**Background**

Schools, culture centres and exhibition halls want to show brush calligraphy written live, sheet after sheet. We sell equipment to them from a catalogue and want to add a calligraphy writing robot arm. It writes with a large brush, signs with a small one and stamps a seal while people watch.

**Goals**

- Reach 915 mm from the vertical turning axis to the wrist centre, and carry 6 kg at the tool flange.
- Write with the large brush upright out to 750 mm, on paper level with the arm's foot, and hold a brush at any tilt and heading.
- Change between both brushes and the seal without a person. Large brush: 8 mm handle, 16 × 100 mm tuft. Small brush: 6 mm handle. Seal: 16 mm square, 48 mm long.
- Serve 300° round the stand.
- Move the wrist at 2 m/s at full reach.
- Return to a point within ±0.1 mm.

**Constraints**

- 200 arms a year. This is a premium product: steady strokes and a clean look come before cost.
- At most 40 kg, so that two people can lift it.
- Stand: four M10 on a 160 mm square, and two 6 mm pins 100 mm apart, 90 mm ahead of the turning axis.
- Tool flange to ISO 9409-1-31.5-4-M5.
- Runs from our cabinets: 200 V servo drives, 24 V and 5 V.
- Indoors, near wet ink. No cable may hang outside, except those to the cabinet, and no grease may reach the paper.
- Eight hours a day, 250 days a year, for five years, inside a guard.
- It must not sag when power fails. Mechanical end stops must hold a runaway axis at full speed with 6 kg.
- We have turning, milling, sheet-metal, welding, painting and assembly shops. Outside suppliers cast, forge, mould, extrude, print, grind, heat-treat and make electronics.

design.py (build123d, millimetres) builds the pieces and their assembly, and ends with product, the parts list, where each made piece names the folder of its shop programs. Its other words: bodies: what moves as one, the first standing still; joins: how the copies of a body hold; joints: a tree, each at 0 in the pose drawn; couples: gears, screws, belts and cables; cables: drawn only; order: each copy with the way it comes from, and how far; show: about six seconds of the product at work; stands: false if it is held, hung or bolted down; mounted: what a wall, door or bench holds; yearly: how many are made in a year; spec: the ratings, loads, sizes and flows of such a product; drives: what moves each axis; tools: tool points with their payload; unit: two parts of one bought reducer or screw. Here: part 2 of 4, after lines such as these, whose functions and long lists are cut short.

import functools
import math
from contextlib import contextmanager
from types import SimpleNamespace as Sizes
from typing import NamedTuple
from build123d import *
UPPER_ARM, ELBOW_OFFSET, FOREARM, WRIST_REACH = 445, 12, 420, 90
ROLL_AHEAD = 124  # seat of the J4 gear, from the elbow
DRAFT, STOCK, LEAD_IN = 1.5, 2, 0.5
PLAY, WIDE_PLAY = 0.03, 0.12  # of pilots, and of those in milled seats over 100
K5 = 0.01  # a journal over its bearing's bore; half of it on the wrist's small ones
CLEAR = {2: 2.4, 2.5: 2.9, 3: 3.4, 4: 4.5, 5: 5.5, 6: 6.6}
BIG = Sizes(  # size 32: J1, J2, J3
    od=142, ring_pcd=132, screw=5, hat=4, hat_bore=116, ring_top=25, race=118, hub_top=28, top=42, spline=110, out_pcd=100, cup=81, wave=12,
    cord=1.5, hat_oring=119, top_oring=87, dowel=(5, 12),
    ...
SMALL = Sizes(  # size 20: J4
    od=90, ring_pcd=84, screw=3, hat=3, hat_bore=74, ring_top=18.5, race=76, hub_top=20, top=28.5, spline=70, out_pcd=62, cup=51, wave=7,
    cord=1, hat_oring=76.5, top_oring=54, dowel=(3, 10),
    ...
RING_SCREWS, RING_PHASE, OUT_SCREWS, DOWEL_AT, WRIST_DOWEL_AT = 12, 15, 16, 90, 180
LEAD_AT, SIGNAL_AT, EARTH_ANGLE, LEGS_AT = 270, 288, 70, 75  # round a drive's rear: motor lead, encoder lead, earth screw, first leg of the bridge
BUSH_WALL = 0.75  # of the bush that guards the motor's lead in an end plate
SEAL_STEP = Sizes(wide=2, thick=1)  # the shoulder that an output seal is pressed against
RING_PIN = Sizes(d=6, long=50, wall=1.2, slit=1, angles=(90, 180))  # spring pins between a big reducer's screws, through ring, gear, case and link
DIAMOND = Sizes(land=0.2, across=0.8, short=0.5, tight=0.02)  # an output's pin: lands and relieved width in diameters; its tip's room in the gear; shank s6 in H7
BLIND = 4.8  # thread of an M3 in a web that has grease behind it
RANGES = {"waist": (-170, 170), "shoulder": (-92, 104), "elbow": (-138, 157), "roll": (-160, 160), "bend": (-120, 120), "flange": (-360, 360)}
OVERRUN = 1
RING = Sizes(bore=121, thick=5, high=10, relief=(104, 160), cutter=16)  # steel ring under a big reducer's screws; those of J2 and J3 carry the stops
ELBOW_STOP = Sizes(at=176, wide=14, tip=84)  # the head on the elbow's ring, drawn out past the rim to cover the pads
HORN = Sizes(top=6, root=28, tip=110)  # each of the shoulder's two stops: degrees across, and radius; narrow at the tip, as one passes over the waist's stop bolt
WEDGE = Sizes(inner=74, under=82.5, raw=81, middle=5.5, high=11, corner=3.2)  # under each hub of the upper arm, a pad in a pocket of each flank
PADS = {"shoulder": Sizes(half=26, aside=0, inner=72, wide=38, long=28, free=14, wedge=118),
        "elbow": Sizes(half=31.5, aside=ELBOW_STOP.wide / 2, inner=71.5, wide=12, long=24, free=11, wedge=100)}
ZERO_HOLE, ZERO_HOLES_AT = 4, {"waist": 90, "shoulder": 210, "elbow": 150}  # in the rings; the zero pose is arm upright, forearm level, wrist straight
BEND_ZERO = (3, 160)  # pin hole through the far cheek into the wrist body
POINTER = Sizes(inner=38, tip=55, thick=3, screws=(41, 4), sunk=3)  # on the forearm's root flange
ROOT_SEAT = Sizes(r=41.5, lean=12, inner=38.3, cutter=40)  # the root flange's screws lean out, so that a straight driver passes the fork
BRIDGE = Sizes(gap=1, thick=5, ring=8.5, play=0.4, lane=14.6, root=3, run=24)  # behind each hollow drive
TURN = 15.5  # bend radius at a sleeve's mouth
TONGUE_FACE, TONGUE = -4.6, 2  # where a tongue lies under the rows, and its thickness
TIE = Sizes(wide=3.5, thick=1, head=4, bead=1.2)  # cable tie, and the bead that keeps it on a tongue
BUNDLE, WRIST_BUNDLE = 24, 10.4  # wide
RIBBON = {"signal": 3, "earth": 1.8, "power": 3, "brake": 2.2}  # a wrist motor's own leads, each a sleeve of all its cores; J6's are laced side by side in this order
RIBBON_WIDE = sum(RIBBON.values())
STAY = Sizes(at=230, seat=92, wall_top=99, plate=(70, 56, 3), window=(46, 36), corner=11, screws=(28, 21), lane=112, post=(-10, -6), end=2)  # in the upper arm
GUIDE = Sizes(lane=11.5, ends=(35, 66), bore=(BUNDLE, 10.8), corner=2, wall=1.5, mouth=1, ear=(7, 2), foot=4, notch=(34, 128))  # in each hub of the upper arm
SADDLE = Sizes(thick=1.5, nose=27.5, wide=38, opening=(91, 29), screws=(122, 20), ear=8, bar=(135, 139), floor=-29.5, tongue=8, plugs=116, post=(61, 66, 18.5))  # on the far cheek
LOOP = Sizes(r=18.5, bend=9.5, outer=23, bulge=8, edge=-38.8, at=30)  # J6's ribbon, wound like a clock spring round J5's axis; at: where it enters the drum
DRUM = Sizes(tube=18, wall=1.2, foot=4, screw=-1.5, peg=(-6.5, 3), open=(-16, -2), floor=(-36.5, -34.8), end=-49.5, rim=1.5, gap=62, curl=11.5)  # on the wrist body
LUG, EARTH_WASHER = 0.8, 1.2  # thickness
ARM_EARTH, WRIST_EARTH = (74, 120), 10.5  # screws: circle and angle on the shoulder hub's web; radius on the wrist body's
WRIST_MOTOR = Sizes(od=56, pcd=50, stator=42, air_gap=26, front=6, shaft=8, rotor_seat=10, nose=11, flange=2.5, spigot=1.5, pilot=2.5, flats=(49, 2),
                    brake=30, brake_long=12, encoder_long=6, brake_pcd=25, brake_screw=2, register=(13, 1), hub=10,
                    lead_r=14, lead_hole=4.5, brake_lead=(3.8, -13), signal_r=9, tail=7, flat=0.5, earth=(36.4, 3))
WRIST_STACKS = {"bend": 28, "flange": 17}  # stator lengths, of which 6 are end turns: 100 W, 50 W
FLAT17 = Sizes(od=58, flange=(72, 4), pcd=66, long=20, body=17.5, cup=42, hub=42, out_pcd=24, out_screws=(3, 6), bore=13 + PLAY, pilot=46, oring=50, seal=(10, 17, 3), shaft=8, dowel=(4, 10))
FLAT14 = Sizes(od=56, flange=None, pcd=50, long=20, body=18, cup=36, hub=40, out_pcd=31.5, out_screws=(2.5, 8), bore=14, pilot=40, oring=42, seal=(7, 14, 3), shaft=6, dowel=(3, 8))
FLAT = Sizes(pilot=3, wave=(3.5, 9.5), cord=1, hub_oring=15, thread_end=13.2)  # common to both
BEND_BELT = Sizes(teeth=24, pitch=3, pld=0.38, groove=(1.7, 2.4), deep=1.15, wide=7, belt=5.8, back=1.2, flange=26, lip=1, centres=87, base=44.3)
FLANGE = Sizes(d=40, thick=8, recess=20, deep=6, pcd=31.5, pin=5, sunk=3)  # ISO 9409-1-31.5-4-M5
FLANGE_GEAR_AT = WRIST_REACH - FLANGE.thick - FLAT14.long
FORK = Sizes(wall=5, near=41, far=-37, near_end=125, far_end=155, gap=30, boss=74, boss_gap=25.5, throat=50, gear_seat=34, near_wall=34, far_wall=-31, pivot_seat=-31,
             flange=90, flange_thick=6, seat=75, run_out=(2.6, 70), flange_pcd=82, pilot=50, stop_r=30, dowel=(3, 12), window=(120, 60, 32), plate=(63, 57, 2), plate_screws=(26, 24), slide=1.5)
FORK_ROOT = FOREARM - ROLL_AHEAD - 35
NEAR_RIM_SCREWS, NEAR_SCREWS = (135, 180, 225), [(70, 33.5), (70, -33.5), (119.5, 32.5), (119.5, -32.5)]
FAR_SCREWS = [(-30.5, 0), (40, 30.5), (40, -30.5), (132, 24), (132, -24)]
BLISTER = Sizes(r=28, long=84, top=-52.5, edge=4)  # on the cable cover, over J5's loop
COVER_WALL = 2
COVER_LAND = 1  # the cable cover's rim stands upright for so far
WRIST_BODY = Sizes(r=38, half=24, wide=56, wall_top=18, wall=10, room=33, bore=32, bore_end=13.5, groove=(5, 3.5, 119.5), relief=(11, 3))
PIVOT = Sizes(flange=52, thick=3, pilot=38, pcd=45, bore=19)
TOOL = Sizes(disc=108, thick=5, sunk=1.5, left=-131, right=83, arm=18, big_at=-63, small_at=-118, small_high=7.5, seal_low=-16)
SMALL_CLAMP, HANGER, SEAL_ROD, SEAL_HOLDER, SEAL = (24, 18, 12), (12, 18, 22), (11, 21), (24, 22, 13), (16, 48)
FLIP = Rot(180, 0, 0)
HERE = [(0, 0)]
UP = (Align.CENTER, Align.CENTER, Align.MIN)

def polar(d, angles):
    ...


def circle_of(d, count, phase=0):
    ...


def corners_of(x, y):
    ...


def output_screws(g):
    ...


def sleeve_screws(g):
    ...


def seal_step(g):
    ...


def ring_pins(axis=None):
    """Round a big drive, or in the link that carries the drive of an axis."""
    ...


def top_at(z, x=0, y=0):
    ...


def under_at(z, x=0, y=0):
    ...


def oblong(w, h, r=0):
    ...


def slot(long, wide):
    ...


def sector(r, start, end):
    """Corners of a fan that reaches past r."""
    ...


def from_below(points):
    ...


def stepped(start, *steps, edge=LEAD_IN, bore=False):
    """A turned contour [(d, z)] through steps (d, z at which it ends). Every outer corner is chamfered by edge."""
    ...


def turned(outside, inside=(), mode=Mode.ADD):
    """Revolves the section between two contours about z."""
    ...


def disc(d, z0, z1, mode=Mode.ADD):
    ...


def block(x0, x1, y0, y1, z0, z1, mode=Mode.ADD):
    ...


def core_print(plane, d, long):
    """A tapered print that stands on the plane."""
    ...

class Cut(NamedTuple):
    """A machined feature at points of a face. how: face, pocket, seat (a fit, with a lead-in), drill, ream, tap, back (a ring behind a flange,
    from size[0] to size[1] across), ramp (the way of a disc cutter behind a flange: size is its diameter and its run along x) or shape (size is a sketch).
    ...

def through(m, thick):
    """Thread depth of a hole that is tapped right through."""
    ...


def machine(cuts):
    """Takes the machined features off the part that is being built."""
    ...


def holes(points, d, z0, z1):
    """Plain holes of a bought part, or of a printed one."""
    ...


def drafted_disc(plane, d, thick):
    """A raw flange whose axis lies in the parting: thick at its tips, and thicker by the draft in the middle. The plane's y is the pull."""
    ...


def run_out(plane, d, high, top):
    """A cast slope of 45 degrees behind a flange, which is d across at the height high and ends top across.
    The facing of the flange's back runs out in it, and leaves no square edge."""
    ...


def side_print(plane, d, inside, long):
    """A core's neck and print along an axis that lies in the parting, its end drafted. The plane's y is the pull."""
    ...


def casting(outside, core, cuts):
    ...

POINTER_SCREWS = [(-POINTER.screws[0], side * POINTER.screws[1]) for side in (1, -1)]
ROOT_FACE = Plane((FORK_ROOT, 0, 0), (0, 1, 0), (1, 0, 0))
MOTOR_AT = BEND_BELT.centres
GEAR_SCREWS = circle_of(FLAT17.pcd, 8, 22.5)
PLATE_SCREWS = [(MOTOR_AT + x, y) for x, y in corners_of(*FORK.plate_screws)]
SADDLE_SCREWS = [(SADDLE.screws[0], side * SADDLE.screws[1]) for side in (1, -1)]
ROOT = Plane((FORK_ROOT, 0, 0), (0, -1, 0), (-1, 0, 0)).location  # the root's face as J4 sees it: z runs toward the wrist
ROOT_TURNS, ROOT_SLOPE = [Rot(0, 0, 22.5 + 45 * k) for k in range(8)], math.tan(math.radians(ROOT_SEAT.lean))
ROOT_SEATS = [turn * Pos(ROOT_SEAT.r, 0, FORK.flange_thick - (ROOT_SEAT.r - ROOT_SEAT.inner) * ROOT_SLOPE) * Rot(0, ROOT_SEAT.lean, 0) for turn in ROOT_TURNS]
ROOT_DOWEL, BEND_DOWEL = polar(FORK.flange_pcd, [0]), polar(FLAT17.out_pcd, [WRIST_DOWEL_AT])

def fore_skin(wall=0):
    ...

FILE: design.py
def throat(behind):
    """All that lies ahead of the fork's curved throat, or of a line so far behind it."""
    x = FORK.throat + behind
    with BuildSketch() as plan:
        with BuildLine():
            ThreePointArc((x + 18, -60), (x, 0), (x + 18, 60))
            Polyline((x + 18, 60), (-62, 60), (-62, -60), (x + 18, -60))
        make_face()
    return plan.sketch


@functools.cache
def fore_outside():
    f = FORK
    with BuildPart() as part:
        add(fore_skin())
        for z, way, end in ((f.near + 1.5, 1, f.near_end), (f.far - 1.5, -1, f.far_end)):
            with BuildSketch(Plane.XZ):
                Polygon((-50, z), (end - 2, z), (end - 1, z + way * 20), (-50, z + way * 20), align=None)
            extrude(amount=50, both=True, mode=Mode.SUBTRACT)
        add(drafted_disc(ROOT_FACE.offset(-f.flange_thick / 2), f.flange, f.flange_thick + 3))
        add(run_out(ROOT_FACE.offset(-f.flange_thick), f.seat, *f.run_out))
    return part.part


@functools.cache
def fore_cores():
    f = FORK
    x, long, wide = f.window
    with BuildPart() as room:
        add(fore_skin(f.wall))
        extrude(throat(f.wall), amount=70, both=True, mode=Mode.SUBTRACT)
        block(0, f.near_end + 6, -50, 50, f.near_wall, 70, Mode.SUBTRACT)
        block(0, f.far_end + 6, -50, 50, -70, f.far_wall, Mode.SUBTRACT)
        block(FORK_ROOT - 9, FORK_ROOT, -50, 50, -50, 50, Mode.SUBTRACT)
        add(side_print(ROOT_FACE, f.pilot - 5, 12, 28))
        with Locations((MOTOR_AT, 0)):
            core_print(top_at(f.near_wall - 2), WRIST_MOTOR.od - 2, 28)
        with BuildSketch(under_at(f.far_wall + 2, x)):
            RectangleRounded(long, wide, 8)
        extrude(amount=26, taper=3)
    with BuildPart() as gap:
        extrude(throat(0), amount=f.gap, both=True, taper=DRAFT)
        disc(f.boss, f.boss_gap, f.gap, Mode.SUBTRACT)
        disc(f.boss, -f.gap, -f.boss_gap, Mode.SUBTRACT)
        core_print(top_at(f.boss_gap - 1), FLAT17.od - 4, 36)
        core_print(under_at(1 - f.boss_gap), PIVOT.pilot - 4, 32)
    return [room.part, gap.part]


def fore_cuts():
    f, near, far = FORK, top_at(FORK.near), under_at(FORK.far)
    cheek = lambda face, end, above: Cut("shape", face, [((end - 60) / 2, 0)], oblong(end + 60, 120), 0, above)
    run, pointer = f.flange / 2 + 1 - ROOT_SEAT.inner, [(-x, y) for x, y in POINTER_SCREWS]
    seat, recess = top_at(f.gear_seat), under_at(f.pivot_seat)
    return {
        "belt side": [cheek(near, f.near_end, 16), Cut("seat", near, HERE, FLAT17.flange[0], f.near - f.gear_seat), Cut("pocket", seat, HERE, FLAT17.od + 0.6, 9.5),
                      Cut("shape", near, [(MOTOR_AT, 0)], slot(WRIST_MOTOR.od + 1.5 + 2 * f.slide, WRIST_MOTOR.od + 1.5), f.near - f.near_wall),
                      Cut("tap", seat, GEAR_SCREWS + polar(FLAT17.pcd, NEAR_RIM_SCREWS), 3, through(3, 8.5)), Cut("tap", near, NEAR_SCREWS + PLATE_SCREWS, 3, through(3, 7))],
        "cable side": [cheek(far, f.far_end, 10), Cut("pocket", far, HERE, PIVOT.flange + 1, f.pivot_seat - f.far), Cut("seat", recess, HERE, PIVOT.pilot, 6.5),
                       Cut("tap", recess, circle_of(PIVOT.pcd, 4, 45), 3, through(3, 5.5)), Cut("tap", far, FAR_SCREWS + SADDLE_SCREWS, 3, through(3, 7)),
                       Cut("ream", far, [(f.stop_r, 0)], 4 + PLAY, 12), Cut("ream", far, polar(2 * f.stop_r, [BEND_ZERO[1]]), BEND_ZERO[0], 12)],
        "root": [Cut("face", ROOT_FACE, HERE, f.flange + 10, 0, 6), Cut("seat", ROOT_FACE, HERE, f.pilot, 10), Cut("back", ROOT_FACE, HERE, (f.seat, f.flange + 2), f.flange_thick, 4),
                 Cut("pocket", ROOT_FACE, pointer, 5, POINTER.sunk), Cut("drill", ROOT_FACE.offset(-POINTER.sunk), pointer, CLEAR[2.5], f.flange_thick - POINTER.sunk),
                 Cut("ream", ROOT_FACE, [(-x, y) for x, y in ROOT_DOWEL], f.dowel[0], f.flange_thick + 0.5)],
        "screw seats": [Cut("ramp", Plane(ROOT * turn * Pos(0, 0, f.flange_thick)), [(ROOT_SEAT.inner + ROOT_SEAT.cutter / 2, 0)], (ROOT_SEAT.cutter, run), run * ROOT_SLOPE) for turn in ROOT_TURNS],
        "screw holes": [Cut("drill", Plane(ROOT * seat * FLIP).offset(f.flange_thick), HERE, CLEAR[3], f.flange_thick) for seat in ROOT_SEATS]}


def make_forearm():
    return casting(fore_outside(), fore_cores(), fore_cuts())


NEAR_HEADS, FAR_HEADS = 51.5, -39.5


def wrist_cover(z0, z1, cheek_end, screws, *full):
    """The skin beyond a machined cheek, hollowed, with a boss at each screw. full: what else is left solid."""
    end = cheek_end - 0.4
    with BuildPart() as room:
        add(fore_skin(COVER_WALL))
        block(end - COVER_WALL, 300, -60, 60, -70, 70, Mode.SUBTRACT)
        holes(screws, 8.6, -70, 70)
        for solid in full:
            add(solid, mode=Mode.SUBTRACT)
    with BuildPart() as part:
        add(fore_skin())
        block(-50, end, -50, 50, z0, z1, Mode.INTERSECT)
        add(room.part, mode=Mode.SUBTRACT)
        holes(screws, CLEAR[3], z0, z1)
    return part.part


def make_belt_cover():
    screws = polar(FLAT17.pcd, NEAR_RIM_SCREWS) + NEAR_SCREWS
    with BuildPart() as part:
        add(wrist_cover(FORK.near, 70, FORK.near_end, screws))
        holes(screws, 6, NEAR_HEADS, 70)
    return part.part


def loop_chamber(r, z0, z1, edge=0):
    with BuildPart() as part:
        with BuildSketch(Plane.XY.offset(z0)), Locations((BLISTER.long / 2, 0)):
            SlotCenterToCenter(BLISTER.long, 2 * r)
        extrude(amount=z1 - z0)
        if edge:
            fillet(part.edges().group_by(Axis.Z)[0], edge)
    return part.part


def make_cable_cover():
    """Its blister is the chamber of J5's loop; the blister's wall comes down on the saddle's floor and holds it flat."""
    b, floor = BLISTER, FORK.far - SADDLE.thick
    with BuildPart() as part:
        add(wrist_cover(-70, FORK.far - COVER_LAND, FORK.far_end, FAR_SCREWS, loop_chamber(b.r + 4, b.top, floor)))
        extrude(part.faces().sort_by(Axis.Z)[-1], amount=COVER_LAND)
        add(loop_chamber(b.r, b.top, floor, b.edge))
        add(loop_chamber(b.r - COVER_WALL, b.top + COVER_WALL, FORK.far, b.edge - COVER_WALL), mode=Mode.SUBTRACT)
        add(loop_chamber(SADDLE.nose + 0.3, floor, FORK.far), mode=Mode.SUBTRACT)
        holes(FAR_SCREWS, 6, -70, FAR_HEADS)
    return part.part


def wrist_motor_long(stack):
    return WRIST_MOTOR.front + stack + 2


WRIST_FRONT = Plane((FLANGE_GEAR_AT - wrist_motor_long(WRIST_STACKS["flange"]) - WRIST_MOTOR.flange, 0, 0), (0, 1, 0), (1, 0, 0))


def wrist_plan():
    w, front = WRIST_BODY, WRIST_FRONT.origin.X
    with BuildSketch() as plan:
        Circle(w.r)
        with Locations((front, 0)):
            Rectangle(w.r, w.wide, align=(Align.MIN, Align.CENTER), mode=Mode.SUBTRACT)
        Rectangle(front, w.wide, align=(Align.MIN, Align.CENTER))
        fillet(plan.vertices().filter_by(lambda v: 1 < v.X < front - 1), 9)
    return plan.sketch


def stop_groove():
    wide, _, reach = WRIST_BODY.groove
    with BuildSketch() as plan:
        SlotArc(Edge.make_circle(FORK.stop_r, start_angle=180 - reach, end_angle=180 + reach), wide)
    return plan.sketch


def wrist_cuts():
    w, m = WRIST_BODY, WRIST_MOTOR
    near, far = top_at(w.half), under_at(-w.half)
    web, ceiling = top_at(w.wall_top), under_at(w.wall_top - w.wall)
    seat = SMALL.bearing_wide + 0.3  # the idle bearing finds its own place along the axis
    return {
        "gear side": [Cut("pocket", near, HERE, FLAT17.od + 2, w.half - w.wall_top - 2), Cut("seat", top_at(w.wall_top + 2), HERE, FLAT17.hub, 2),
                      Cut("pocket", web, HERE, 11, 1), Cut("drill", web, flat_output_holes(FLAT17), CLEAR[3], w.wall + 1),
                      Cut("ream", web, BEND_DOWEL, FLAT17.dowel[0], w.wall + 0.5), Cut("tap", web, [(WRIST_EARTH, 0)], 3, through(3, w.wall))],
        "bearing side": [Cut("seat", far, HERE, SMALL.bearing + PLAY, seat), Cut("pocket", far.offset(-seat), HERE, w.room, w.half + w.wall_top - w.wall - seat),
                         Cut("shape", far, HERE, stop_groove(), w.groove[1]), Cut("ream", far, polar(2 * FORK.stop_r, [BEND_ZERO[1] - 180]), BEND_ZERO[0], 4),
                         Cut("tap", ceiling, [(DRUM.screw, 0)], 3, BLIND), Cut("drill", ceiling, [(DRUM.peg[0], 0)], DRUM.peg[1] + 0.2, DRUM.peg[1])],
        "lead way": [Cut("pocket", WRIST_FRONT, [(m.brake_lead[1], -1.5), (m.signal_r, 0)], w.relief[0], WRIST_FRONT.origin.X - w.relief[1])],
        "front": [Cut("seat", WRIST_FRONT, HERE, m.stator, m.pilot + 0.2), Cut("pocket", WRIST_FRONT, HERE, w.bore, WRIST_FRONT.origin.X - w.bore_end),
                  Cut("tap", WRIST_FRONT, circle_of(m.pcd, 4, 45), 3, 11)]}


def make_wrist_body():
    with BuildPart() as part:
        extrude(wrist_plan(), amount=WRIST_BODY.half, both=True)
        machine(sum(wrist_cuts().values(), []))
    return part.part


def pivot_contours():
    p, seat, face = PIVOT, FORK.pivot_seat, -WRIST_BODY.half
    return (stepped(seat - p.thick, (p.flange, seat), (p.pilot - PLAY, -FORK.boss_gap), (28.5, face), (SMALL.journal + K5, face + 7)),
            [(p.bore + 1, seat - p.thick), (p.bore, seat - p.thick + 0.5), (p.bore, face + 6), (p.bore + 2, face + 7)])


def pivot_cuts():
    return [Cut("drill", under_at(FORK.pivot_seat - PIVOT.thick), circle_of(PIVOT.pcd, 4, 45), CLEAR[3], PIVOT.thick)]


def turned_piece(contours, cuts=()):
    with BuildPart() as part:
        turned(*contours)
        machine(cuts)
    return part.part


def make_idle_pivot():
    return turned_piece(pivot_contours(), pivot_cuts())


# ================================================================ hollow drives: the maker's parts
def drive_case_contours(g):
    seat = g.bearing_wide - g.wall
    lip = g.boss_top - g.seal[2] - 0.5
    return (stepped(-g.case_end, (g.case, -g.flange), (g.od - (PLAY if g is SMALL else WIDE_PLAY), 0), (g.hat_bore - PLAY, g.spigot), (g.boss, g.boss_top)),
            stepped(-g.case_end, (g.stator, -g.stator_front), (g.stator - 6, -g.wall), (g.bearing + PLAY, seat), (g.bearing - 4, lip), (g.seal[1], g.boss_top), bore=True))


def drive_case_cuts(g):
    return {"front": [Cut("drill", top_at(0), circle_of(g.ring_pcd, RING_SCREWS, RING_PHASE), CLEAR[g.screw], g.flange),
                      *[Cut("drill", top_at(0), ring_pins(), RING_PIN.d, g.flange)] * (g is BIG)],
            "rear": [Cut("tap", under_at(-g.case_end), circle_of(g.plate_pcd, 4), g.plate_screw, 3.5 * g.plate_screw)]}


def make_drive_case(g):
    """Holds the front bearing, the gear's seal and the stator, whose heat it leads into the link."""
    return turned_piece(drive_case_contours(g), sum(drive_case_cuts(g).values(), []))


def rear_of(g):
    return -g.case_end - g.plate


def end_plate_contours(g):
    front = 2 - g.case_end
    return stepped(rear_of(g), (g.case, -g.case_end), (g.stator - PLAY, front)), stepped(rear_of(g), (g.register[0], front - g.bearing_wide - 0.2), (g.bearing + PLAY, front), bore=True)


def lead_hole(g):
    """Where the motor's lead passes."""
    return polar(2 * g.lead_r, [LEAD_AT])


def end_plate_cuts(g):
    rear = under_at(rear_of(g))
    return [Cut("drill", rear, circle_of(g.plate_pcd, 4), CLEAR[g.plate_screw], g.plate + 2), Cut("tap", rear, circle_of(g.brake_pcd, 4, 45), g.brake_screw, through(g.brake_screw, g.plate + 2)),
            Cut("drill", rear, from_below(lead_hole(g)), g.lead_hole + 2 * BUSH_WALL, g.plate + 2), Cut("tap", rear, polar(g.earth[0], [EARTH_ANGLE]), g.earth[1], through(g.earth[1], g.plate)),
            Cut("tap", rear, circle_of(g.leg_pcd, 4, -LEGS_AT), g.brake_screw, through(g.brake_screw, g.plate))]


def make_end_plate(g):
    return turned_piece(end_plate_contours(g), end_plate_cuts(g))


def tail_long(g):
    return g.brake_long + g.encoder_long


def tail_of(g):
    return rear_of(g) - tail_long(g)


def ground_sizes(g):
    """The journals; the inner seal's track, over which the front bearing slides; the wave generator's seat; the output seal's track."""
    return g.journal + K5, g.journal - 0.1, g.nose - PLAY, g.out_seal[0]


def drive_tip(g):
    return g.top + SEAL_STEP.thick + g.out_seal[2]


def drive_shaft_contours(g):
    journal, track, nose, out_track = ground_sizes(g)
    return (stepped(tail_of(g), (g.tail, rear_of(g) + g.register[1]), (journal, 2 - g.case_end), (g.rotor_seat, -g.stator_front - 1), (g.collar, -g.wall),
                    (journal, g.bearing_wide - g.wall + 0.5), (track, g.top - 1 - g.wave), (nose, g.top - 1), (out_track, drive_tip(g)), edge=0.4),
            stepped(tail_of(g), (g.bore, drive_tip(g)), bore=True))


def shaft_flat(end, d, deep, long):
    """A flat on the +x side of a shaft, from one of its end faces."""
    return Cut("shape", end, [(d / 2 - deep + 2, 0)], oblong(4, d), long)


def tail_flat(g, end):
    """Drives the brake's disc and clocks the encoder's ring."""
    return shaft_flat(under_at(end), g.tail, g.flat, tail_long(g) + g.register[1])


def drive_shaft_flats(g):
    return [tail_flat(g, tail_of(g)), shaft_flat(top_at(drive_tip(g)), g.nose, g.flat, drive_tip(g) - g.top + 1 + g.wave)]


def make_drive_shaft(g):
    """Hard and ground where the two lip seals run. The wave generator slides on by hand, over its flat and up to its shoulder."""
    return turned_piece(drive_shaft_contours(g), drive_shaft_flats(g))


def sleeve_contours(g):
    """Turns with the driven link, runs in the bridge at its tail, and keeps the harness off the spinning shaft."""
    od, bore = g.sleeve
    tail, top = tail_of(g) - BRIDGE.gap - BRIDGE.thick, g.web_top + 2
    return (stepped(tail, (od, drive_tip(g) + 0.5), (g.out_seal[1] - 0.15, g.web_top), (g.sleeve_flange, top), edge=0.4),
            [(bore + 1, tail), (bore, tail + 1), (bore, top - 2), (bore + 4, top)])


def sleeve_holes(g):
    return Cut("drill", top_at(g.web_top + 2), sleeve_screws(g), CLEAR[3], 2)


def make_sleeve(g):
    return turned_piece(sleeve_contours(g), [sleeve_holes(g)])


ROLL_FACE = FOREARM - ROLL_AHEAD - FORK_ROOT


def roll_flange_contours():
    g = SMALL
    return (stepped(g.top - 4.5, (FORK.flange, ROLL_FACE), (FORK.pilot - PLAY, g.web_top)),
            stepped(g.top - 4.5, (g.spline, g.top), (seal_step(g), g.top + SEAL_STEP.thick), (g.out_seal[1], g.web_top), bore=True))


def roll_flange_cuts():
    g, top = SMALL, top_at(ROLL_FACE)
    screws = output_screws(g)
    return [Cut("pocket", top, screws, 6.2, 3.5), Cut("drill", top.offset(-3.5), screws, CLEAR[3], ROLL_FACE - 3.5 - g.top),
            Cut("ream", top, polar(g.out_pcd, [DOWEL_AT]), g.dowel[0], ROLL_FACE - g.top + 0.5), Cut("ream", top, ROOT_DOWEL, FORK.dowel[0], 11.5),
            Cut("tap", top_at(g.web_top), sleeve_screws(g), 3, BLIND)]


def roll_flange_taps():
    return [Cut("tap", Plane(Pos(0, 0, ROLL_FACE) * seat).offset(1 - FORK.flange_thick), HERE, 3, through(3, 12)) for seat in ROOT_SEATS]


def make_roll_flange():
    return turned_piece(roll_flange_contours(), roll_flange_cuts() + roll_flange_taps())


# ================================================================ rings and stops of J1 to J3
RING_HOLES = circle_of(BIG.ring_pcd, RING_SCREWS, RING_PHASE)
HORNS = (90 + RANGES["shoulder"][1] + OVERRUN + WEDGE.middle + PADS["shoulder"].half,
         450 + RANGES["shoulder"][0] - OVERRUN + WEDGE.middle - PADS["shoulder"].half)  # their working faces


def ring_plan(axis):
    """As the laser cuts it."""
    with BuildSketch() as plan:
        Circle(BIG.od / 2)
        if axis == "elbow":
            with Locations(Rot(0, 0, ELBOW_STOP.at)):
                RectangleRounded(ELBOW_STOP.tip, ELBOW_STOP.wide, 1, align=(Align.MIN, Align.CENTER))
        if axis == "shoulder":
            for face, way in zip(HORNS, (1, -1)):
                corners = [(0, 0), *polar(2 * HORN.tip, (face, face + way * HORN.top)), *polar(BIG.od, [face + way * HORN.root])]
                Polygon(*corners[::way], align=None)
        Circle(RING.bore / 2, mode=Mode.SUBTRACT)
    return plan.sketch


def ring_relief(axis):
    """Where a stop ring is milled down to a washer: all round, but for its stop."""
    with BuildSketch() as plan:
        Circle(RING.relief[1] / 2)
        Circle(RING.relief[0] / 2, mode=Mode.SUBTRACT)
        if axis == "elbow":
            with Locations(Rot(0, 0, ELBOW_STOP.at)):
                Rectangle(RING.relief[1], ELBOW_STOP.wide, align=(Align.MIN, Align.CENTER), mode=Mode.SUBTRACT)
        else:
            Polygon(*sector(RING.relief[1], *HORNS), align=None, mode=Mode.SUBTRACT)
        fillet(plan.vertices().filter_by(lambda v: abs(v.Y) > 0.01), RING.cutter / 2 + 0.2)
    return plan.sketch


def ring_cuts(axis):
    top, seat = top_at(RING.high), top_at(RING.thick)
    cuts = {"holes": [Cut("drill", seat, RING_HOLES, CLEAR[5], RING.thick), Cut("drill", seat, ring_pins(axis), RING_PIN.d, RING.thick, RING.high - RING.thick),
                      Cut("ream", seat, polar(BIG.ring_pcd, [ZERO_HOLES_AT[axis]]), ZERO_HOLE, RING.thick + 0.5)]}
    if axis != "waist":
        cuts["relief"] = [Cut("shape", top, HERE, ring_relief(axis), RING.high - RING.thick)]
    if axis == "shoulder":
        sunk = [a for a in range(RING_PHASE, 360, 360 // RING_SCREWS) if HORNS[0] - 5 < a < HORNS[1] + 5]
        cuts["counterbores"] = [Cut("pocket", top, polar(BIG.ring_pcd, sunk), 9, RING.high - RING.thick)]
    return cuts


def make_ring(axis):
    with BuildPart() as part:
        extrude(ring_plan(axis), amount=RING.thick if axis == "waist" else RING.high)
        machine(sum(ring_cuts(axis).values(), []))
    return part.part


# ================================================================ harness holders
def tongue(end, wide, long):
    """A blade to which a bundle is tied, and the bead at its tip. In the plane at the tip, z points along the bundle and y from the blade's face toward it."""
    with BuildSketch(end, mode=Mode.PRIVATE) as blade, Locations((0, -TONGUE / 2)):
        RectangleRounded(wide, TONGUE, 0.9)
    with BuildSketch(end, mode=Mode.PRIVATE) as bead, Locations((0, -TONGUE)):
        Rectangle(wide - 4, 2 * TIE.thick)
    extrude(blade.sketch, amount=long, dir=-end.z_dir)
    extrude(bead.sketch, amount=TIE.bead, dir=-end.z_dir)


BRIDGE_TONGUE = Plane((BRIDGE.run, 0, BRIDGE.lane + TONGUE_FACE), (0, 1, 0), (1, 0, 0))
STAY_TONGUE = Plane((STAY.end, 0, STAY.lane + TONGUE_FACE), (0, 1, 0), (1, 0, 0))
RIBBON_MIDDLE = LOOP.edge - RIBBON_WIDE / 2
SADDLE_TONGUE = Plane((SADDLE.bar[1] + SADDLE.tongue, 0, SADDLE.floor), (0, 1, 0), (1, 0, 0))
POST_TONGUE = Plane((SADDLE.post[1] + SADDLE.tongue, SADDLE.post[2], RIBBON_MIDDLE), (0, 0, 1), (1, 0, 0))
DRUM_TURN, CURL_AT = Rot(0, 0, LOOP.at), LOOP.r - LOOP.bend  # the ribbon curls into the drum round a point so far off the axis
DRUM_TONGUE = Plane(DRUM_TURN * Plane((DRUM.curl - 5.2, LOOP.bend - 2.1, RIBBON_MIDDLE), (0, 0, 1), (-1, 0, 0)).location)
GUIDE_SCREWS = sleeve_screws(BIG)[::2]


def make_harness_bridge(g):
    """Stands on the end plate, astride brake and encoder, and centres the sleeve's tail; z = 0 is the encoder's rear."""
    b, legs = BRIDGE, circle_of(g.leg_pcd, 4, 45)
    with BuildPart() as part:
        with BuildSketch(Plane.XY.offset(b.gap)):
            Circle(g.sleeve[0] / 2 + b.ring)
            for angle in (45, -45):
                Rectangle(g.leg_pcd, g.leg - 1, rotation=angle)
        extrude(amount=b.thick)
        with BuildSketch(Plane.XY.offset(b.gap + b.thick)), Locations(*legs):
            Circle(g.leg / 2)
        extrude(amount=-tail_long(g) - b.gap - b.thick)
        if g is BIG:
            block(TURN, TURN + b.root, -BUNDLE / 2, BUNDLE / 2, b.gap, BRIDGE_TONGUE.origin.Z)
            fillet(part.edges().group_by(Axis.Z)[-1].sort_by(Axis.X)[0], 1.5)
            tongue(BRIDGE_TONGUE, BUNDLE, b.run - TURN - b.root)
        holes(HERE, g.sleeve[0] + b.play, 0, b.gap + b.thick)
        holes(legs, CLEAR[g.brake_screw], -tail_long(g), b.gap + b.thick)
    return part.part


def make_harness_stay():
    """Closes the hand hole in the upper arm's inner face, and carries the one tie between J2 and J3, which passes through that hole with it."""
    s, under = STAY, STAY.seat - STAY.plate[2]
    with BuildPart() as part:
        with BuildSketch(Plane.XY.offset(under)):
            RectangleRounded(*s.plate[:2], s.corner - 0.5)
        extrude(amount=s.plate[2])
        block(*s.post, -BUNDLE / 2, BUNDLE / 2, s.seat, STAY_TONGUE.origin.Z)
        fillet(part.edges().group_by(Axis.Z)[-1].sort_by(Axis.X)[0], 1.5)
        tongue(STAY_TONGUE, BUNDLE, s.end - s.post[1])
        holes(corners_of(*s.screws), CLEAR[3], under, s.seat)
    return part.part


def make_harness_guide():
    """A smooth tunnel that carries the bundle over a hub's screw heads and under its rim; two of the sleeve's screws hold it. z as for the gear."""
    g, flange = GUIDE, BIG.web_top + 2
    (near, far), (wide, high) = g.ends, g.bore
    mouth = Plane((near, 0, BIG.web_top + g.lane + 0.6), (0, 1, 0), (1, 0, 0))
    with BuildPart() as part:
        with BuildSketch(mouth):
            RectangleRounded(wide + 2 * g.wall, high + 2 * g.wall, g.corner + g.wall)
            RectangleRounded(wide, high, g.corner, mode=Mode.SUBTRACT)
        extrude(amount=far - near)
        fillet([edge for end in part.faces().filter_by(Plane.YZ) for edge in end.inner_wires()[0].edges()], g.mouth)
        block(near + g.mouth, near + g.foot, 2 - wide / 2, wide / 2 - 2, flange, mouth.origin.Z - high / 2 - g.wall / 2)
        with BuildSketch(Plane.XY.offset(flange)):
            for x, y in GUIDE_SCREWS:
                root, eye = Vector(near + g.foot - g.ear[0] / 2, math.copysign(wide / 2 - 4, y)), Vector(x, y)
                with Locations((root + eye) / 2):
                    SlotCenterToCenter((eye - root).length, g.ear[0], rotation=math.degrees(math.atan2(y - root.Y, x - root.X)))
        extrude(amount=g.ear[1])
        holes(GUIDE_SCREWS, CLEAR[3], flange, flange + g.ear[1])
    return part.part


def make_plug_saddle():
    """Lies on the far cheek as the floor of J5's loop, with a post for the loop's standing end. The wrist's six plugs lie in its opening,
    and behind them it carries the tie that ends J4's twist: all within the forearm's window."""
    s, floor = SADDLE, FORK.far - SADDLE.thick
    (start, wide), (x0, x1, y) = s.opening, s.post
    with BuildPart() as part:
        add(loop_chamber(s.nose, floor, FORK.far))
        with BuildSketch(Plane.XY.offset(floor)):
            with Locations((BLISTER.long, 0)):
                RectangleRounded(s.bar[1] - BLISTER.long, s.wide, 3, align=(Align.MIN, Align.CENTER))
            with Locations(*SADDLE_SCREWS):
                Circle(s.ear / 2)
        extrude(amount=s.thick)
        with BuildSketch(Plane.XY.offset(floor)):
            Circle(LOOP.r - 1)
            with Locations((start, 0)):
                RectangleRounded(s.bar[0] - start, wide, 4, align=(Align.MIN, Align.CENTER))
            with Locations((x1 + s.tongue / 2 + 1, y - 1)):
                RectangleRounded(s.tongue, 12, 1)  # for the tie
        extrude(amount=s.thick, mode=Mode.SUBTRACT)
        block(*s.bar, -wide / 2, wide / 2, floor, s.floor)
        tongue(SADDLE_TONGUE, WRIST_BUNDLE, s.tongue)
        with BuildSketch(Plane.XY.offset(floor)), Locations((x0, y)):
            RectangleRounded(x1 - x0, 2 * TONGUE, 1, align=(Align.MIN, Align.MIN))
        extrude(amount=DRUM.end - floor)
        tongue(POST_TONGUE, RIBBON_WIDE, s.tongue + 2)
        holes(SADDLE_SCREWS, CLEAR[3], floor, FORK.far)
    return part.part


def make_cable_drum():
    """Turns with the wrist body, from whose web it reaches out through the idle pivot. J6's leads lie still in its tube and are tied in its head;
    J5 only winds them on and off that head."""
    d, web = DRUM, WRIST_BODY.wall_top - WRIST_BODY.wall
    core, foot = 2 * LOOP.r - RIBBON["power"], web - d.foot
    with BuildPart() as part:
        turned([(core, d.floor[0]), (core, d.floor[1]), (d.tube, d.floor[1]), (d.tube, foot - 1), (d.tube - 1, foot), (d.tube - 1, web)],
               [(d.tube, d.floor[0]), (d.tube - 2 * d.wall, d.floor[0] + d.wall), (d.tube - 2 * d.wall, foot), (0, foot), (0, web)])
        block(d.open[1], core, -core, core, d.open[0], web, Mode.SUBTRACT)  # open toward the motor
        with Locations((d.screw, 0)):
            disc(7, foot, web)
        with Locations((d.peg[0], 0)):
            disc(d.peg[1], web, web + d.peg[1] - 0.5)
        with BuildSketch(Plane(DRUM_TURN * Pos(0, 0, d.floor[0]))):
            with Locations((CURL_AT, 0)):
                Circle(core / 2 - CURL_AT - 0.1)
            with Locations((d.curl, 0)):
                Rectangle(core, core, align=(Align.MAX, Align.CENTER), mode=Mode.SUBTRACT)
            SlotArc(Edge.make_circle((core - d.rim) / 2 - 0.05, start_angle=d.gap + 3, end_angle=357), d.rim)
        extrude(amount=d.end - d.floor[0])
        tongue(DRUM_TONGUE, RIBBON_WIDE, 5.5)
        holes([(d.screw, 0)], CLEAR[3], foot, web)
    return part.part


# ================================================================ wrist drives: the maker's parts
def wrist_case_contours(axis):
    """J6's case ends in the pilot of its gear, with the gear's seal in it."""
    m, rear, geared = WRIST_MOTOR, -wrist_motor_long(WRIST_STACKS[axis]), axis == "flange"
    return (stepped(rear, (m.od, 0), *[(FLAT14.pilot - 2 * K5, FLAT.pilot)] * geared, edge=0.4),
            stepped(rear, (m.stator, -m.front), (16 + PLAY, -1), (13, 0), *[(FLAT14.seal[1], FLAT.pilot)] * geared, edge=0.3, bore=True))


def cheek_flats(end, long):
    """Two flats that let the rear of J6's motor swing between the fork's bosses."""
    m = WRIST_MOTOR
    return [shaft_flat(face, m.od, (m.od - m.flats[0]) / 2, long) for face in (end, end.rotated((0, 0, 180)))]


def wrist_case_cuts(axis):
    long = wrist_motor_long(WRIST_STACKS[axis])
    return {"holes": [Cut("drill", top_at(0), circle_of(WRIST_MOTOR.pcd, 4, 45), CLEAR[3], long)],
            "flats": cheek_flats(under_at(-long), WRIST_MOTOR.flats[1]) * (axis == "flange")}


def make_wrist_case(axis):
    return turned_piece(wrist_case_contours(axis), sum(wrist_case_cuts(axis).values(), []))


WRIST_PLATE_REAR = -WRIST_MOTOR.flange - WRIST_MOTOR.pilot


def wrist_plate_contours():
    """z = 0 is the end of the motor's case."""
    m = WRIST_MOTOR
    return (stepped(WRIST_PLATE_REAR, (m.stator - PLAY, -m.flange), (m.od, 0), (m.stator - PLAY, m.spigot), edge=0.4),
            stepped(WRIST_PLATE_REAR, (m.register[0], m.spigot - 5.2), (16 + PLAY, m.spigot), edge=0.3, bore=True))


def wrist_plate_cuts():
    m, thick = WRIST_MOTOR, WRIST_MOTOR.spigot - WRIST_PLATE_REAR
    return [Cut("drill", top_at(0), circle_of(m.pcd, 4, 45), CLEAR[3], m.flange), Cut("tap", top_at(m.spigot), circle_of(m.brake_pcd, 4, 45), 2, through(2, thick)),
            Cut("drill", top_at(m.spigot), lead_hole(m), m.lead_hole + 2 * BUSH_WALL, thick), Cut("tap", top_at(m.spigot), polar(m.earth[0], [0]), m.earth[1], through(m.earth[1], thick))]


def wrist_plate_flats():
    return cheek_flats(top_at(WRIST_MOTOR.spigot), WRIST_MOTOR.spigot + WRIST_MOTOR.flange + 0.2)


def make_wrist_end_plate():
    return turned_piece(wrist_plate_contours(), wrist_plate_cuts() + wrist_plate_flats())


def wrist_tail(stack):
    return WRIST_PLATE_REAR - wrist_motor_long(stack) - WRIST_MOTOR.brake_long - WRIST_MOTOR.encoder_long

WRIST_JOURNAL, WRIST_TIP = WRIST_MOTOR.shaft + K5 / 2, 6 + K5 / 2


def wrist_shaft_contours(axis):
    """J5's nose carries a pulley; J6's steps down to the seal's track, and again to the wave generator's seat."""
    m, stack = WRIST_MOTOR, WRIST_STACKS[axis]
    rear = -wrist_motor_long(stack)
    nose = [(WRIST_JOURNAL, -0.5), (FLAT14.seal[0], FLAT.wave[0]), (FLAT14.shaft, m.nose)] if axis == "flange" else [(WRIST_JOURNAL, m.nose)]
    return stepped(wrist_tail(stack), (m.tail, rear + WRIST_PLATE_REAR + m.register[1]), (WRIST_JOURNAL, rear + m.spigot), (m.rotor_seat, -m.front), *nose, edge=0.3), ()


def wrist_flat(end, long, d=WRIST_MOTOR.shaft):
    return shaft_flat(end, d, WRIST_MOTOR.flat, long)


def wrist_shaft_flats(axis):
    m = WRIST_MOTOR
    nose = (m.nose - FLAT.wave[0], FLAT14.shaft) if axis == "flange" else (m.nose - 1,)
    return [tail_flat(m, wrist_tail(WRIST_STACKS[axis])), wrist_flat(top_at(m.nose), *nose)]


def make_wrist_shaft(axis):
    return turned_piece(wrist_shaft_contours(axis), wrist_shaft_flats(axis))


BEND_GEAR_AT = FORK.gear_seat + FLAT17.flange[1]


def gear_cap_contours():
    """z as for the J5 gear: from its input face toward the output."""
    f = FLAT17
    return (stepped(-5.8, (22, BEND_GEAR_AT - FORK.near), (f.flange[0] - 0.5, 0), (f.pilot - 2 * K5, FLAT.pilot), edge=0.4),
            stepped(-5.8, (13, -5), (16 + PLAY, 0), (f.seal[1], FLAT.pilot), edge=0.25, bore=True))


BEND_GEAR_HOLES = GEAR_SCREWS + polar(FLAT17.pcd, NEAR_RIM_SCREWS)


def gear_cap_cuts():
    return [Cut("drill", top_at(0), BEND_GEAR_HOLES, CLEAR[3], FORK.near - BEND_GEAR_AT)]


def make_gear_cap():
    return turned_piece(gear_cap_contours(), gear_cap_cuts())


BEND_SHAFT_END = BEND_GEAR_AT - BEND_BELT.base - BEND_BELT.lip - BEND_BELT.wide


def bend_shaft_contours():
    return stepped(BEND_SHAFT_END, (WRIST_JOURNAL, 0), (FLAT17.seal[0], FLAT.wave[0]), (WRIST_JOURNAL, FLAT17.long - 5), (WRIST_TIP, FLAT17.long), edge=0.3), ()


def bend_shaft_flats():
    return [wrist_flat(under_at(BEND_SHAFT_END), BEND_BELT.lip + BEND_BELT.wide), wrist_flat(top_at(FLAT17.long), FLAT17.long - FLAT.wave[0])]


def make_bend_input_shaft():
    return turned_piece(bend_shaft_contours(), bend_shaft_flats())


PULLEY_TIP = round(BEND_BELT.teeth * BEND_BELT.pitch / math.pi - 2 * BEND_BELT.pld, 2)
PULLEY_SCREW = Plane((PULLEY_TIP / 2, 0, BEND_BELT.wide / 2), z_dir=(1, 0, 0))


def make_bend_pulley():
    """3GT grooves: round at the root, and flared toward the tips."""
    b = BEND_BELT
    (root, mouth), middle = b.groove, PULLEY_TIP / 2 - b.deep + b.groove[0] / 2
    with BuildSketch() as groove:
        with Locations((middle, 0)):
            Circle(root / 2)
        Polygon((middle - 0.2, 0.1 - root / 2), (PULLEY_TIP / 2, -mouth / 2), (PULLEY_TIP / 2, mouth / 2), (middle - 0.2, root / 2 - 0.1), align=None)
    with BuildPart() as part:
        turned(stepped(-b.lip, (b.flange, 0), (PULLEY_TIP, b.wide), edge=0.25), stepped(-b.lip, (WRIST_MOTOR.shaft + PLAY, b.wide), edge=0.3, bore=True))
        with BuildSketch(), PolarLocations(0, b.teeth):
            add(groove.sketch)
        extrude(amount=b.wide, mode=Mode.SUBTRACT)
        with Locations(PULLEY_SCREW):
            disc(3, 1 - PULLEY_TIP / 2, 0, Mode.SUBTRACT)
    return part.part


def make_belt(b):  # its back only: the teeth are left out
    with BuildPart() as part:
        with BuildSketch(), Locations((b.centres / 2, 0)):
            SlotCenterToCenter(b.centres, PULLEY_TIP + 2 * b.back)
            SlotCenterToCenter(b.centres, PULLEY_TIP, mode=Mode.SUBTRACT)
        extrude(amount=b.belt)
    return part.part


def make_bend_motor_plate():
    with BuildPart() as part:
        with BuildSketch():
            RectangleRounded(*FORK.plate[:2], 3)
            Circle(7, mode=Mode.SUBTRACT)
            with Locations(*circle_of(WRIST_MOTOR.pcd, 4, 45)):
                Circle(CLEAR[3] / 2, mode=Mode.SUBTRACT)
            with Locations(*corners_of(*FORK.plate_screws)):
                SlotCenterToCenter(2 * FORK.slide, CLEAR[3], mode=Mode.SUBTRACT)
        extrude(amount=FORK.plate[2])
    return part.part


def flat_output_holes(f):
    count = f.out_screws[1]
    return circle_of(f.out_pcd, count, 180 / count)


FLANGE_SCREWS, FLANGE_HOLES, FLANGE_PIN = flat_output_holes(FLAT14), circle_of(FLANGE.pcd, 4, 45), polar(FLANGE.pcd, (0,))
FLANGE_DOWEL = polar(FLAT14.out_pcd, [WRIST_DOWEL_AT])  # clocks the flange on the gear, below its face
FLANGE_MARK = Cut("drill", Plane((0, FLANGE.d / 2, FLANGE.thick / 2), z_dir=(0, 1, 0)), HERE, 2, 0.5)  # faces the notch in the gear's housing at J6's zero


def flange_contours():
    """z = 0 is the face on the gear."""
    f = FLANGE
    return stepped(-2, (FLAT14.bore - PLAY, 0), (f.d, f.thick), edge=0.4), stepped(-2, (6, f.thick - f.deep), (f.recess, f.thick), edge=0.4, bore=True)


def flange_cuts():
    face = top_at(FLANGE.thick)
    return [Cut("pocket", face, FLANGE_SCREWS, 5, FLANGE.sunk), Cut("drill", face.offset(-FLANGE.sunk), FLANGE_SCREWS, CLEAR[FLAT14.out_screws[0]], FLANGE.thick - FLANGE.sunk),
            Cut("tap", face, FLANGE_HOLES, 5, through(5, FLANGE.thick)), Cut("ream", face, FLANGE_PIN, FLANGE.pin, FLANGE.thick + 0.5),
            Cut("ream", face, FLANGE_DOWEL, FLAT14.dowel[0], FLANGE.thick + 0.5)]


def make_tool_flange():
    """ISO 9409-1-31.5-4-M5; its 5 H7 hole is left open for the tool's pin. Eight even screws keep it shut on the gear to 100 N m."""
    return turned_piece(flange_contours(), [*flange_cuts(), FLANGE_MARK])


# ================================================================ bought drive parts
def oring_groove(bore, cord, z0, z1):
    middle = bore + cord
    turned([(middle + 1.4 * cord, z0), (middle + 1.4 * cord, z1)], [(middle - 1.4 * cord, z0), (middle - 1.4 * cord, z1)], Mode.SUBTRACT)


def raceway(g, gap):
    z, v = (g.hat + g.ring_top) / 2, g.hat / 2
    return [(g.race + gap, z - v), (g.race + gap + 1.5 * v, z), (g.race + gap, z + v)]


def make_flexspline(g):
    skin = g.hat / 4
    with BuildPart() as part:
        turned([(g.od - 0.06, 0), (g.od - 0.06, g.hat), (g.cup, g.hat), (g.cup, g.top - 1)],
               [(g.hat_bore + 0.8, 0), (g.hat_bore, 0.4), (g.hat_bore, g.hat - skin), (g.cup - 2 * skin, g.hat - skin), (g.cup - 2 * skin, g.top - 1)])
        oring_groove(g.hat_oring, g.cord, 0, 0.77 * g.cord)
        holes(circle_of(g.ring_pcd, RING_SCREWS, RING_PHASE), CLEAR[g.screw], 0, g.hat)
        if g is BIG:
            holes(ring_pins(), RING_PIN.d, 0, g.hat)
    return part.part


def make_outer_ring(g):
    with BuildPart() as part:
        turned(stepped(g.hat, (g.od, g.ring_top), edge=0.3), [(g.race, g.hat), *raceway(g, 0), (g.race, g.ring_top)])
        holes(circle_of(g.ring_pcd, RING_SCREWS, RING_PHASE), CLEAR[g.screw], g.hat, g.ring_top)
        if g is BIG:
            holes(ring_pins(), RING_PIN.d, g.hat, g.ring_top)
    return part.part


def make_inner_ring(g):
    with BuildPart() as part:
        turned([(g.race - 0.1, g.hat + 1), *raceway(g, -0.1), (g.race - 0.1, g.hub_top)], [(g.cup + 3, g.hat + 1), (g.cup + 3, g.hub_top)])
        holes(output_screws(g), g.screw, g.hub_top - 3.2 * g.screw, g.hub_top)
    return part.part


def make_circular_spline(g):
    with BuildPart() as part:
        turned(stepped(g.hub_top, (g.spline - PLAY, g.top)), [(g.cup + 0.2, g.hub_top), (g.cup + 0.2, g.top)])
        oring_groove(g.top_oring, g.cord, g.top - 0.77 * g.cord, g.top)
        holes(output_screws(g), CLEAR[g.screw], g.hub_top, g.top)
        holes(polar(g.out_pcd, [DOWEL_AT]), g.dowel[0], g.top - g.dowel[1] / 2, g.top)
    return part.part


def flat_in_bore(d, flat, z0, z1):
    chord = math.sqrt(d * flat) + 0.3
    block(d / 2 - flat + PLAY, d / 2 + 0.4, -chord, chord, z0, z1)


def wave_generator(d, bore, z0, z1, flat):
    """A cam with its thin ball bearing."""
    with BuildPart() as part:
        turned(stepped(z0, (d, z1), edge=0.3), stepped(z0, (bore, z1), edge=0.3, bore=True))
        flat_in_bore(bore - PLAY, flat, z0, z1)
        for a, b in ((z0, z0 + 1), (z1 - 1, z1)):
            turned([(0.93 * d, a), (0.93 * d, b)], [(0.8 * d, a), (0.8 * d, b)], Mode.SUBTRACT)
    return part.part


def make_wave_generator(g):
    return wave_generator(g.cup - g.hat / 2 - 0.2, g.nose, g.top - 1 - g.wave, g.top - 1, g.flat)


def make_flat_housing(f):
    with BuildPart() as part:
        steps = [(f.flange[0] - PLAY, f.flange[1]), (f.od, f.body)] if f.flange else [(f.od, f.body)]
        turned(stepped(0, *steps, edge=0.4),
               [(f.pilot + 0.6, 0), (f.pilot, 0.3), (f.pilot, FLAT.pilot + 0.2), (f.cup + 0.1, FLAT.pilot + 0.2), (f.cup + 0.1, 11.9),
                *([(f.hub + 0.1, 11.9)] if f.hub != f.cup else []), (f.hub + 0.1, 13.5), (f.hub + 3.1, 15), (f.hub + 0.1, 16.5), (f.hub + 0.1, f.body)])
        holes(BEND_GEAR_HOLES if f.flange else circle_of(f.pcd, 4, 45), CLEAR[3], 0, f.body)
        oring_groove(f.oring, FLAT.cord, 0, 0.77 * FLAT.cord)
        if not f.flange:
            block(-1, 1, f.hub / 2 + 1, f.od / 2, f.body - 0.5, f.body, Mode.SUBTRACT)  # J6's zero notch
    return part.part


def make_flat_output(f):
    """The flexible cup with its hub, which is the inner ring of the crossed-roller bearing."""
    hub = f.hub - PLAY
    with BuildPart() as part:
        turned([(f.cup - PLAY, FLAT.wave[0]), *([(f.cup - PLAY, 12), (hub, 12)] if f.hub != f.cup else []), (hub, 13.5), (hub + 3, 15), (hub, 16.5), (hub, f.long - 0.4), (hub - 0.8, f.long)],
               [(f.cup - 1.2, FLAT.wave[0]), (f.cup - 1.2, 12.4), (f.bore - 3, 12.4), (f.bore - 3, f.long - 5.2), (f.bore, f.long - 5.2), (f.bore, f.long)])
        holes(flat_output_holes(f), f.out_screws[0], FLAT.thread_end, f.long)
        holes(BEND_DOWEL if f.flange else FLANGE_DOWEL, f.dowel[0], f.long - f.dowel[1] / 2, f.long)
        if f.flange:
            oring_groove(FLAT.hub_oring, FLAT.cord, f.long - 0.77 * FLAT.cord, f.long)
        else:
            disc(f.bore, 12.4, f.long - 5.2)
    return part.part


def make_flat_wave(f):
    return wave_generator(f.cup - 1.4, f.shaft + PLAY, *FLAT.wave, WRIST_MOTOR.flat)


def make_stator(g, long):
    """Stack and potted windings; z = 0 is the front."""
    return turned_piece((stepped(-long, (g.stator - 0.06, 0), edge=0.6), stepped(-long, (g.air_gap, 0), bore=True)))


def make_rotor(g, long):
    return turned_piece((stepped(1 - long, (g.air_gap - 0.8, -1), edge=0.3), stepped(1 - long, (g.rotor_seat + 0.06, -1), bore=True)))


def disc_room(g):
    return g.brake_pcd - HEADS[g.brake_screw][0] - 1.5


def unit_screws(g, unit):
    """The brake has four screws into the end plate, and the encoder two into the brake."""
    return circle_of(g.brake_pcd, 4, 45) if unit == "brake" else circle_of(g.brake_pcd, 2)


def unit_long(g, unit):
    return g.brake_long if unit == "brake" else g.encoder_long


def unit_seat(g, unit):
    """z of the seats of its screws' heads."""
    return g.brake_screw + 0.2 - unit_long(g, unit)


def make_unit_body(g, unit):
    """The standing ring of a brake or encoder, z = 0 at its front. Its spigot centres the brake in the end plate, and the encoder in the brake."""
    long, bore, room, (pilot, deep) = unit_long(g, unit), g.hub + 0.8, disc_room(g), g.register
    rear = [(pilot, -long), (pilot, deep + 0.2 - long), (bore, deep + 0.2 - long)] if unit == "brake" else [(bore, -long)]
    with BuildPart() as part:
        turned(stepped(-long, (g.brake, 0), (pilot - 2 * K5, deep), edge=0.3), [*rear, (bore, -0.7 * long), (room, -0.7 * long), (room, -0.3 * long), (bore, -0.3 * long), (bore, deep)])
        holes(unit_screws(g, unit), CLEAR[g.brake_screw], -long, 0)
        holes(unit_screws(g, unit), HEADS[g.brake_screw][0] + 0.4, -long, unit_seat(g, unit))
        if unit == "brake":
            holes(unit_screws(g, "encoder"), g.brake_screw, -long, 6.5 - long)
        slot_x = [-g.lead_hole / 2, g.lead_hole / 2, *[g.brake_lead[0] + side for side in (-2, 2) if unit == "encoder"]]
        block(min(slot_x), max(slot_x), -g.brake, g.lead_hole / 2 - g.lead_r, -long, 0, Mode.SUBTRACT)  # for the motor's lead, and behind the brake for its pair too
    return part.part


def make_unit_disc(g, unit):
    """The brake's hub stands on the shaft's shoulder, and the encoder's on the brake's."""
    long, front = unit_long(g, unit), g.register[1]
    rear, rim, z0, z1 = (front if unit == "brake" else 0.2) - long, disc_room(g) - 0.8, 0.2 - 0.7 * long, -0.2 - 0.3 * long
    with BuildPart() as part:
        turned([(g.hub, rear), (g.hub, z0), (rim, z0), (rim, z1), (g.hub, z1), (g.hub, front)], stepped(rear, (g.tail + PLAY, front), edge=0.1, bore=True))
        flat_in_bore(g.tail, g.flat, rear, front)
    return part.part


def make_lead_bush(g, long):
    return turned_piece((stepped(0, (g.lead_hole + 2 * BUSH_WALL - 2 * PLAY, long), edge=0.25), stepped(0, (g.lead_hole, long), edge=0.25, bore=True)))


def make_bearing(bore, od, wide, inner):
    split_at = bore + 0.32 * (od - bore)
    with BuildPart() as part:
        if inner:
            turned([(split_at, 0), (split_at, wide)], stepped(0, (bore, wide), edge=0.3, bore=True))
        else:
            turned(stepped(0, (od, wide), edge=0.3), [(split_at + 0.1, 0), (split_at + 0.1, wide)])
    return part.part


def make_lip_seal(shaft, od, wide):
    with BuildPart() as part:
        turned(stepped(0, (od + 0.15, wide), edge=0.4), [(shaft + 1.5, 0), (shaft - 0.2, 0.7 * wide), (shaft + 1, wide)])
        turned([(od - 2.4, 1), (od - 2.4, wide)], [(shaft + 3.4, 1), (shaft + 3.4, wide)], Mode.SUBTRACT)
    return part.part


def make_oring(bore, cord):
    with BuildPart() as part:
        Torus((bore + cord) / 2, cord / 2)
    return part.part


def make_plug(wide, high, long):
    """A latched plug in its socket, along z from the motor's side."""
    with BuildPart() as part:
        with BuildSketch():
            RectangleRounded(wide, high, 0.6)
        extrude(amount=long)
        block(-wide / 2, -wide / 6, high / 2 - 1, high / 2, long / 2, long, Mode.SUBTRACT)  # beside the latch
        block(wide / 6, wide / 2, high / 2 - 1, high / 2, long / 2, long, Mode.SUBTRACT)
    return part.part


def lug_barrel(m):
    """The mouth of a ring terminal's upright barrel."""
    return 0, 2 * m + 0.5, 2 * m


def make_lug(m):
    _, out, high = lug_barrel(m)
    with BuildPart() as part:
        disc(2 * m, 0, LUG)
        block(-m / 2 + 0.2, m / 2 - 0.2, 0, out, 0, LUG)
        with Locations((0, out)):
            Cylinder(m / 2, high, align=UP)
        holes(HERE, m + 0.3, 0, LUG)
    return part.part


def make_earth_washer(m):
    with BuildPart() as part:
        disc(2 * m, 0, EARTH_WASHER)
        holes(HERE, m + 0.3, 0, EARTH_WASHER)
    return part.part


def make_cable_tie(wide, bundle):
    """Round a tongue and the bundle on it, which runs along z. Its head lies beside a bundle, but behind the tongue of a ribbon."""
    high = bundle + TONGUE
    with BuildPart() as part:
        with BuildSketch(), Locations((0, high / 2 - TONGUE)):
            RectangleRounded(wide + 2 * TIE.thick, high + 2 * TIE.thick, 0.9 + TIE.thick)
            with Locations((0, -(high + TIE.head) / 2) if wide == RIBBON_WIDE else ((wide + TIE.head) / 2, 0)):
                Rectangle(TIE.head, TIE.head)
            RectangleRounded(wide, high, 0.9, mode=Mode.SUBTRACT)
        extrude(amount=-TIE.wide)
    return part.part


HEADS = {2: (3.8, 1.5), 2.5: (4.5, 2), 3: (5.5, 2.5), 4: (7, 3), 5: (8.5, 4), 6: (10, 5)}  # ISO 4762: head and key


def make_screw(standard, m, long):
    head, key = HEADS[m]
    tip = [(0.76 * m, -long), (m, 0.12 * m - long), (m, 0)]
    crown = {"ISO4762": [(head, 0), (head, 0.9 * m), (0.9 * head, m)], "ISO7380": [(1.9 * m, 0), (1.9 * m, 0.08 * m), (1.72 * m, 0.22 * m), (0.9 * m, 0.55 * m)], "ISO4026": []}[standard]
    top = crown[-1][1] if crown else 0
    with BuildPart() as part:
        turned(tip + crown)
        with BuildSketch(Plane.XY.offset(top)):
            RegularPolygon({"ISO4762": key, "ISO7380": 0.64 * m, "ISO4026": m / 2}[standard] / 2, 6, major_radius=False)
        extrude(amount=-0.45 * m, mode=Mode.SUBTRACT)
    return part.part


def make_nut():
    with BuildPart() as part:
        with BuildSketch():
            RegularPolygon(2.75, 6, major_radius=False)
            Circle(1.5, mode=Mode.SUBTRACT)
        extrude(amount=2.4)
    return part.part


def make_spring_pin():
    p = RING_PIN
    with BuildPart() as part:
        turned(stepped(-p.long, (p.d + PLAY, 0)), [(p.d - 2 * p.wall, -p.long), (p.d - 2 * p.wall, 0)])
        block(0, p.d, -p.slit / 2, p.slit / 2, -p.long, 0, Mode.SUBTRACT)
    return part.part


def make_dowel(d, long):
    return turned_piece((stepped(0, (d, long), edge=d / 10), ()))


def make_diamond_pin(d, long):
    """Its shank is pressed into the link, whose face is z = 0. Its head bears in the gear on two lands, along y,
    so that it clocks the link and leaves the centring to the pilot."""
    head, land, flank = long / 2 - DIAMOND.short, DIAMOND.land * d / 2, DIAMOND.across * d / 2
    with BuildPart() as part:
        disc(d - PLAY, -head, 0)
        disc(d + DIAMOND.tight, 0, long - head)
        ends = part.edges().filter_by(GeomType.CIRCLE).sort_by(Axis.Z)
        chamfer([ends[0], ends[-1]], LEAD_IN)
        with BuildSketch():
            Circle(d)
            Polygon((flank, 0), (land, d / 2), (-land, d / 2), (-flank, 0), (-land, -d / 2), (land, -d / 2), align=None, mode=Mode.SUBTRACT)
        extrude(amount=-head, mode=Mode.SUBTRACT)
    return part.part


# ================================================================ tool
PLATE_TOP, PLATE_UNDER = TOOL.sunk, TOOL.sunk - TOOL.thick
HANGER_AT = TOOL.right - HANGER[0] / 2
CLAMP_SCREWS = [(TOOL.small_at + x, y) for x, y in ((-7, 5.5), (7, -5.5))]
HANGER_SCREWS = [(HANGER_AT, 5), (HANGER_AT, -5)]


def tool_plan():
    t = TOOL
    with BuildSketch() as plan:
        Circle(t.disc / 2)
        Polygon((t.left, t.arm / 2), (t.left, -t.arm / 2), (t.right, -t.arm / 2), (t.right, t.arm / 2), align=None)
        roots = plan.vertices().filter_by(lambda v: abs(abs(v.Y) - t.arm / 2) < 0.01 and abs(v.X) < t.disc / 2)
        fillet(roots.sort_by(Axis.X)[:2], 60)
        fillet(plan.vertices().filter_by(lambda v: abs(abs(v.Y) - t.arm / 2) < 0.01 and 0 < v.X < t.disc / 2), 12)
        fillet(plan.vertices().filter_by(lambda v: v.X < t.left + 0.01 or v.X > t.right - 0.01), 2)
    return plan.sketch


def tool_cuts():
    top = top_at(PLATE_TOP)
    return [Cut("seat", top, HERE, FLANGE.d + PLAY, TOOL.sunk), Cut("drill", top_at(0), FLANGE_HOLES, CLEAR[5], -PLATE_UNDER), Cut("ream", top_at(0), FLANGE_PIN, FLANGE.pin, 0.5 - PLATE_UNDER),
            Cut("ream", top, [(TOOL.big_at, 0)], 12, TOOL.thick + 0.5), Cut("drill", top, CLAMP_SCREWS + HANGER_SCREWS, CLEAR[3], TOOL.thick)]
